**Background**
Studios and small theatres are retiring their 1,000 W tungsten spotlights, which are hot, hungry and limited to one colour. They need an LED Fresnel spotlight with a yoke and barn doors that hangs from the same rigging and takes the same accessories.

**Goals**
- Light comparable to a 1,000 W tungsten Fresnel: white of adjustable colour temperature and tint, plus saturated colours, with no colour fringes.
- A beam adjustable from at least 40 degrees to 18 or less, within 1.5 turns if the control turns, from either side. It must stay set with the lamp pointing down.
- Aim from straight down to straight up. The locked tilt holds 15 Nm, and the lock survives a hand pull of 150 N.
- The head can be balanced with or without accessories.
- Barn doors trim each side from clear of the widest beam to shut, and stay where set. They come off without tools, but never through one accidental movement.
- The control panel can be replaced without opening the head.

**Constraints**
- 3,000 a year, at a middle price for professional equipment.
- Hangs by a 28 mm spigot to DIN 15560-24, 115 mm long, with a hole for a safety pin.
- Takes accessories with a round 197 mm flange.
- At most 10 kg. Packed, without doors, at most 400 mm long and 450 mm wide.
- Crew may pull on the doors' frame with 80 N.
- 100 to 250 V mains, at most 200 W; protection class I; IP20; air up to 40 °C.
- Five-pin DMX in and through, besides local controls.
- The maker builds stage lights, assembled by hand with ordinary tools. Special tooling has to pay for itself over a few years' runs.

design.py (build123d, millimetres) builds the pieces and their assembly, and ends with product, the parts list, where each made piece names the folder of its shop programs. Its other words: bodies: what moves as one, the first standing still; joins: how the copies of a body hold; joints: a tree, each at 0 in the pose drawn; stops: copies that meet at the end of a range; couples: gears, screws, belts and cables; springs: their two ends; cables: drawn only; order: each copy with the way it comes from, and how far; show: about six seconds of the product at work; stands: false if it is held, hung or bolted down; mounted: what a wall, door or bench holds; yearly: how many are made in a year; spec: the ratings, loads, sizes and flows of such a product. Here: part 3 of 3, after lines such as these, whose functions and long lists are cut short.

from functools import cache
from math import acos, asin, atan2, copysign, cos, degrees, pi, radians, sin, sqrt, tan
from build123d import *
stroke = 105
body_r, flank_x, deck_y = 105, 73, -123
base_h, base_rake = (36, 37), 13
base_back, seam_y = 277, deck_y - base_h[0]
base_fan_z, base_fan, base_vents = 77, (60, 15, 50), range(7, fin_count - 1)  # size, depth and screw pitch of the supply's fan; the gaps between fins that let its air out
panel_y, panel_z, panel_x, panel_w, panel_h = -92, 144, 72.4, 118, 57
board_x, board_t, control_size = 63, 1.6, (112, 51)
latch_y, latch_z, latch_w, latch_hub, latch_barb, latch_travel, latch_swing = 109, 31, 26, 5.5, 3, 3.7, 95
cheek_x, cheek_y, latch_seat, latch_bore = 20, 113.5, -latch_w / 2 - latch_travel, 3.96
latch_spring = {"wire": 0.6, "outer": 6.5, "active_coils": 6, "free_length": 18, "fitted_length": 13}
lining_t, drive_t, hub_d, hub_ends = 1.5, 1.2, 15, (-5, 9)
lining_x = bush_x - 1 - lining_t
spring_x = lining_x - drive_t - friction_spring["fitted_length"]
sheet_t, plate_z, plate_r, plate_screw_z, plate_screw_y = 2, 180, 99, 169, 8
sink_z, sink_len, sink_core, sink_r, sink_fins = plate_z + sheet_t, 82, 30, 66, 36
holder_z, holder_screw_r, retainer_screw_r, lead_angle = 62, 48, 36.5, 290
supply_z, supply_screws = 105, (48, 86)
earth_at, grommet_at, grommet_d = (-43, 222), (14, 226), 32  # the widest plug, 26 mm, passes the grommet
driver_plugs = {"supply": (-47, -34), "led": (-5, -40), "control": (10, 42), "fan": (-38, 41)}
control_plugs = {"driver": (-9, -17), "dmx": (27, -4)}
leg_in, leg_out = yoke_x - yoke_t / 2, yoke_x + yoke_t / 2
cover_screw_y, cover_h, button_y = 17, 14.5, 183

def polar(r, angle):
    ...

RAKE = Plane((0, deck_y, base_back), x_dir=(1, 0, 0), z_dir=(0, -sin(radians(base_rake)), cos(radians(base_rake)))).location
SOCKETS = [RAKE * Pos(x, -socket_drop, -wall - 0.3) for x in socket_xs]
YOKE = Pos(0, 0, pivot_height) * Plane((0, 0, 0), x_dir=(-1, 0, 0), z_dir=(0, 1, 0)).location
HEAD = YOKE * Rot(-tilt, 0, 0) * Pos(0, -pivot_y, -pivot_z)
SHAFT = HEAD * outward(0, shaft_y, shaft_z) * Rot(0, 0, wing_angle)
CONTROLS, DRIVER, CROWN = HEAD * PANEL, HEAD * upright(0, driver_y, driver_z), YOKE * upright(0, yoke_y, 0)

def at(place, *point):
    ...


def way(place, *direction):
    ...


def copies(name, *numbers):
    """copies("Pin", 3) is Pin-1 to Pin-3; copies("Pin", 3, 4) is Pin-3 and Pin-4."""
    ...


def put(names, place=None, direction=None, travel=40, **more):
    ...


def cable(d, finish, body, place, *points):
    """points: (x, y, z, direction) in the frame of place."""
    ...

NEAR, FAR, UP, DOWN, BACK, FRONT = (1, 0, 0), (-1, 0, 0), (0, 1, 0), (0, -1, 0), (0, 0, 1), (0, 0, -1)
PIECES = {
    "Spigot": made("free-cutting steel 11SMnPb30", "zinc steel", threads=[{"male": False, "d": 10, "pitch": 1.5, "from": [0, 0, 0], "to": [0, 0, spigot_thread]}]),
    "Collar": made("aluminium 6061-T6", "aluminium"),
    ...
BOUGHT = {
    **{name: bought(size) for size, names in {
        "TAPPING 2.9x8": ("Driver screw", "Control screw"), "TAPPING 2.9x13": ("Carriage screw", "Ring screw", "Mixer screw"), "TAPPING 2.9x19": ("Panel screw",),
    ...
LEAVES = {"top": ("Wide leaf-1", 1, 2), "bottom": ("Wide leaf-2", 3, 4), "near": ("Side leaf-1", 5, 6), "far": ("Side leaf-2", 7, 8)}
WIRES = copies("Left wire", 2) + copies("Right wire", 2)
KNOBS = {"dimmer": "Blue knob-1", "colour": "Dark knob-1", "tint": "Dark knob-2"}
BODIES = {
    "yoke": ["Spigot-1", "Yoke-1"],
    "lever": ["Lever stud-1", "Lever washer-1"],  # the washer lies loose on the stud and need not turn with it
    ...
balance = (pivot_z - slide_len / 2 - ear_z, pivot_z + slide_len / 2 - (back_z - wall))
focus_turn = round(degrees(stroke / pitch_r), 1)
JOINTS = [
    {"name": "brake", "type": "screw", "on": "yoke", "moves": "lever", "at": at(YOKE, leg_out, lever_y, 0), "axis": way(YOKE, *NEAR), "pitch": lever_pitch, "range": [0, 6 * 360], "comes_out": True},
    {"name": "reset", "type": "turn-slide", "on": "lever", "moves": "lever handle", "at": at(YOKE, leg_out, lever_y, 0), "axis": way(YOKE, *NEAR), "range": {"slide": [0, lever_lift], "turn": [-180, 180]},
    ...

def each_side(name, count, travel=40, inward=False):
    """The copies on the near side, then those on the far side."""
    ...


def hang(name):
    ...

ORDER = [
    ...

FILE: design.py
    put(copies("Friction washer", 2), HEAD, DOWN), put("Pinion-1", HEAD, DOWN, 50), *[put(f"{name}-1", HEAD, DOWN) for name in ("Drive washer", "Friction spring", "Set collar")],
    # The shaft is threaded through with the spring slack; then the collar is slid up to it and locked, which sets the drag
    put("Focus shaft-1", HEAD, NEAR, 200), put("Circlip-1", SHAFT, NEAR, 14), put("Collar screw-1", SHAFT, UP, 15),
    {"group": "controls", "steps": [
        put("Control board-1"), put(["Display-1", *copies("Key", 4), *copies("Status lamp", 2)], HEAD, NEAR),
        *[put([f"Potentiometer-{n}", f"Potentiometer shaft-{n}"], HEAD, NEAR) for n in (1, 2, 3)],
        put("Control panel-1", HEAD, NEAR, 50), put(copies("Control screw", 3), HEAD, FAR), put(list(KNOBS.values()), HEAD, NEAR)]},
    {"group": "chassis", "steps": [
        put("Deck-1"), put(copies("Base nut", 4), HEAD, UP, 10), put(copies("Tab nut", 4), HEAD, DOWN, 10), put(copies("Deck nut", 2), HEAD, BACK, 6),
        put("Power supply-1", HEAD, DOWN), put(copies("Supply screw", 4), HEAD, UP), put("Earth screw-1", HEAD, UP), put("Earth tag-1", HEAD, DOWN), put("Earth nut-1", HEAD, DOWN),
        put("Nut plate-1", HEAD * RAKE, DOWN), put(["Mains inlet-1", "DMX input-1", "DMX output-1"], HEAD * RAKE, BACK), put(copies("Socket screw", 6), HEAD * RAKE, BACK),
        put("Control cover-1", HEAD, NEAR), put("Far cover-1", HEAD, FAR), put(copies("Tab screw", 4), HEAD, UP)]},

    put("@chassis", HEAD, BACK, 260), put(copies("Deck washer", 2), HEAD, FRONT, 20), put(copies("Deck screw", 2), HEAD, FRONT, 20),
    {"group": "engine", "steps": [
        put("Engine plate-1"), *each_side("Plate nut", 4, 10, inward=True), put(copies("Foot nut", 2), HEAD, UP, 10), put(copies("Clip bush", 2), HEAD, FRONT, 10),
        put("Heat sink-1", HEAD, BACK), put(copies("Sink screw", 4), HEAD, FRONT), put("Thermal pad-1", HEAD, FRONT),
        put("LED module-1", HEAD, FRONT), put(copies("LED screw", 4), HEAD, FRONT), put("Throat seat-1", HEAD, FRONT), put(copies("Seat screw", 2), HEAD, FRONT),
        put("Lens holder-1", HEAD, FRONT), put(copies("Holder screw", 4), HEAD, FRONT, 130),
        put("Mixer-1", HEAD, FRONT, 130), put("Field stop-1", HEAD, FRONT), put("Condenser-1", HEAD, FRONT), put("Cushion ring-1", HEAD, FRONT), put("Retainer-1", HEAD, FRONT), put(copies("Mixer screw", 3), HEAD, FRONT, 50),
        put("Fan-1", HEAD, BACK), put(copies("Fan screw", 4), HEAD, BACK, 50)]},
    put("@engine", HEAD, BACK, 250), *each_side("Plate screw", 4), put(copies("Foot screw", 2), HEAD, DOWN), put("Grommet-1", HEAD, DOWN, 10),
    put("@controls", turn={"at": at(CONTROLS, -panel_w / 2, 0, panel_x), "axis": way(HEAD, *DOWN), "angle": 25}, path=[way(HEAD, 2, 0, -7), way(HEAD, 40, 0, 0)]), put("Panel screw-1", HEAD, NEAR),
    put("Top shell-1", HEAD, BACK, 260), put(copies("Shell screw", 2), HEAD, BACK, 120),
    put("Rear cover-1", HEAD, BACK, 100), put("Handle-1", HEAD, BACK), put(copies("Handle screw", 4), HEAD, BACK, 75), *each_side("Focus knob", 2),
    {"group": "base", "steps": [put("Lower base-1"), put("Supply fan-1", HEAD, UP, 50), put(copies("Floor screw", 4), HEAD, DOWN), put("Driver board-1", HEAD, UP, 50), put(copies("Driver screw", 4), HEAD, UP, 50)]},
    put("Upper base-1", HEAD, DOWN, 60), put("@base", HEAD, DOWN), put(copies("Base screw", 4), HEAD, DOWN, 90),
    *[step for n, pair, out in ((1, (1, 2), NEAR), (2, (3, 4), FAR)) for step in (
        {"group": f"slide {n}", "steps": [
            put(f"Slide-{n}"), put(f"Brake disc-{n}", HEAD, out), put(copies("Disc screw", *pair), HEAD, out), put(f"Nut bar-{n}", HEAD, BACK, 65),
            put(f"Rail-{n}", HEAD, BACK, 160), put(copies("Clamp screw", *pair), HEAD, UP, 45)]},
        put(f"@slide {n}", HEAD, out))],
    *each_side("Rail screw", 4),
    {"group": "yoke", "steps": [
        put("Yoke-1"), put("Upper grip-1", YOKE, UP), put("Lower grip-1", YOKE, DOWN), put(copies("Grip screw", 2), YOKE, DOWN), put("Collar-1", YOKE, UP), put("Spigot-1", YOKE, UP),
        put("Spigot washer-1", YOKE, DOWN), put("Spigot bolt-1", YOKE, DOWN, 75), put("Cord button-1", YOKE, FAR), put("Button screw-1", YOKE, NEAR), put("Cord ferrule-1", YOKE, FAR),
        put("Brake pad-1", YOKE, FAR), put("Pad screw-1", YOKE, FAR)]},
    put("@yoke", YOKE, UP, 200), *each_side("Pivot screw", 2), *each_side("Pivot cover", 2), *each_side("Cover screw", 2), put("Lever washer-1", YOKE, NEAR),
    put(["Lever-1", "Lever stud-1"], YOKE, NEAR),
    {"group": "barn doors", "steps": [put("Door frame-1"), put("Door flange-1", HEAD, BACK), put(WIRES, HEAD, FRONT), *[step for name in LEAVES for step in hang(name)]]},
    put("@barn doors", HEAD, UP, 230),
    {"group": "latch", "steps": [put("Latch-1"), put("Latch spring-1", HEAD, FAR, 15)]},
    put("@latch", path=[way(HEAD, 0.2 - latch_travel, 0, 0), way(HEAD, 0, 30, 0)]), put("Latch pin-1", HEAD, NEAR, 50),
]


def lead(d, colour, *points):
    return cable(d, f"{colour} plastic", "head", HEAD, *points)


def inlet(n, x=0, y=0, heading=FRONT):
    return *at(SOCKETS[n], x, y, -24), heading


def terminal(x, heading):
    return x, deck_y - 28, supply_z + 61, heading


def plug(board, place, offset, heading):
    return *at(HEAD.inverse() * board * Pos(*place), *offset), heading


def through(x, heading):
    return grommet_at[0] + x, deck_y, grommet_at[1], heading


cord_x = -leg_out - 5

CABLES = [
    cable(5, "#1496dc plastic", "yoke", YOKE, (cord_x - 5, button_y - 33, 3, UP), (cord_x, button_y, 7.5, UP), (cord_x, button_y + 7.5, 0, FRONT), (cord_x, button_y, -7.5, DOWN), (cord_x - 5, button_y - 33, -3, DOWN)),
    cable(5, "#1496dc plastic", "yoke", YOKE, (cord_x - 5, button_y - 33, -3, DOWN), (cord_x - 12, 102, -14, DOWN), (cord_x - 10, 84, 0, BACK), (cord_x - 4, 102, 16, UP), (cord_x - 5, button_y - 33, 3, UP)),
    # Mains, earth and 48 V cores; all mains lies under the earthed deck, and the cord with its switch plugs into the inlet
    lead(2.5, "brown", inlet(0, 5), terminal(22, FRONT)),
    lead(2.5, "blue", inlet(0, -5), terminal(14, FRONT)),
    lead(2.5, "green", inlet(0, 0, 6), (0, -135, 208, FAR), (earth_at[0] + 4, deck_y - 1.5, earth_at[1], FAR)),
    lead(2.5, "green", terminal(6, BACK), (-25, -138, 195, FAR), (earth_at[0], deck_y - 1.5, earth_at[1] - 4, BACK)),
    lead(2.5, "red", terminal(-14, BACK), (-28, -165, 192, DOWN), plug(DRIVER, driver_plugs["supply"], (4, 0, 5), FAR)),
    lead(2.5, "black", terminal(-22, BACK), (-32, -167, 183, DOWN), plug(DRIVER, driver_plugs["supply"], (4, 5, 5), FAR)),
    lead(4, "white", plug(DRIVER, driver_plugs["led"], (11, 0, 8), UP), through(-2, UP), (*polar(80, lead_angle), plate_z + 16, UP), (*polar(60, lead_angle), plate_z + 1, FRONT),
         (*polar(42, lead_angle), plate_z - 2.4, UP), (*polar(17, lead_angle), plate_z - 1, UP)),
    lead(2.5, "black", plug(DRIVER, driver_plugs["fan"], (1, 0, 8), UP), (-39, -160, 165, BACK), (-8, -158, 222, UP), through(-7, UP), (-2, -60, sink_z + sink_len + 12, UP)),
    lead(2.5, "black", terminal(-5, BACK), (-20, -158, 172, FAR), (-42, -156, 150, FRONT), (-42, -175, 90, FRONT), (-base_fan[0] / 2, seam_y - base_h[1] + 10, base_fan_z, NEAR)),
    lead(4, "grey", plug(DRIVER, driver_plugs["control"], (9, 0, 8), UP), (42, -166, 140, BACK), through(7, UP), (44, -108, 195, FRONT), plug(CONTROLS, control_plugs["driver"], (-9, 0, board_x - 8), NEAR)),
    lead(3, "grey", inlet(2), (-18, -147, 208, NEAR), inlet(1, -4, heading=BACK)),
    lead(3, "grey", inlet(1, 4), (12, -145, 228, FRONT), through(3, UP), (40, -104, 200, FRONT), (40, -102, 150, FRONT), plug(CONTROLS, control_plugs["dmx"], (-2.5, 0, board_x - 8), NEAR)),
]

product = {
    "name": "LED Fresnel spotlight with yoke and barn doors",
    "yearly": 3000,
    "pieces": {**{name: {"folder": name.lower().replace(" ", "_"), **piece} for name, piece in PIECES.items()}, **BOUGHT},
    "bodies": BODIES,
    "joins": [["Latch pin-1", "Latch-1", "press"], *[[c, "Front frame-1", "press"] for c in copies("Rod bush", 2) + copies("Bush", 2)],
              *[[c, "Carriage-1", "press"] for c in copies("Guide rod", 2)], *[[c, "Engine plate-1", "snap"] for c in copies("Clip bush", 2)],
              *[[c, "Engine plate-1", "press"] for c in copies("Plate nut", 4) + copies("Foot nut", 2)],
              *[[c, "Deck-1", "press"] for c in copies("Base nut", 4) + copies("Deck nut", 2) + copies("Tab nut", 4)],
              ["Spigot bolt-1", "Spigot-1", "glue"], ["Pad screw-1", "Yoke-1", "glue"], *[[f"Pivot screw-{n}", f"Slide-{n}", "glue"] for n in (1, 2)],  # thread locker
              *[[c, "Focus shaft-1", "press"] for c in copies("Focus knob", 2)],
              ["Circlip-1", "Focus shaft-1", "snap"], *[[f"Rod clip-{n}", f"Guide rod-{n}", "snap"] for n in (1, 2)],
              *[[knob, f"Potentiometer shaft-{n}", "press"] for n, knob in enumerate(KNOBS.values(), 1)],
              *[[c, "Control board-1", "solder"] for c in ("Display-1", *copies("Key", 4), *copies("Status lamp", 2), *copies("Potentiometer", 3))],
              *[[c, "Door frame-1", "weld"] for c in ("Door flange-1", *WIRES)]],
    "joints": JOINTS,
    "stops": [{"joint": "zoom", "at": 0, "between": ["Front ring-1", "Front frame-1"]}, {"joint": "zoom", "at": stroke, "between": ["Rod clip-1", "Front frame-1"]},
              {"joint": "balance", "at": balance[0], "between": ["Slide-1", "Front frame-1"]}, {"joint": "balance", "at": balance[1], "between": ["Slide-1", "Rear cover-1"]},
              {"joint": "latch.slide", "at": 0, "between": ["Latch-1", "Front ring-1"]}, {"joint": "latch.slide", "at": latch_travel, "between": ["Latch-1", "Front ring-1"]}],
    "couples": [{"follows": "zoom", "drive": "focus", "ratio": stroke / focus_turn, "between": ["Rack-1", "Pinion-1"]}],
    # The friction spring turns with the shaft, and presses on the head through the drive washer
    "springs": [{"copy": "Latch spring-1", "from": ["barrel", at(HEAD, latch_seat, latch_y, latch_z)], "to": ["latch", at(HEAD, latch_seat + latch_spring["fitted_length"], latch_y, latch_z)]},
                {"copy": "Friction spring-1", "from": ["focus drive", at(SHAFT, 0, 0, spring_x)], "to": ["head", at(SHAFT, 0, 0, lining_x - drive_t)]}],
    "cables": CABLES,
    "order": ORDER,
    "show": [{"light": True, "move": {"dimmer": 140}, "seconds": 1}, {"move": {"focus": focus_turn}, "seconds": 1.5}, {"move": {"near": -25, "far": -18, "top": -25, "bottom": -10}, "seconds": 1},
             {"move": {"brake": 90}, "seconds": 0.5}, {"move": {"tilt": -25}, "seconds": 1}, {"move": {"brake": 0, "focus": 0}, "seconds": 1.5}],
    "stands": False, "mounted": ["Spigot-1"],
    "spec": {"volts": 230, "watts": 160, "ip": 20,
             "loads": [{"joint": "tilt", "newton_metres": 15}, {"joint": "brake", "newtons": 150}, {"joint": "focus", "newton_metres": 3}, {"on": "Door frame-1", "newtons": 80, "way": [0, 0, -1]}],
             "work": [{"drive": "focus", "by": "hand", "out": "zoom", "travel": stroke, "newtons": 20}]},
}
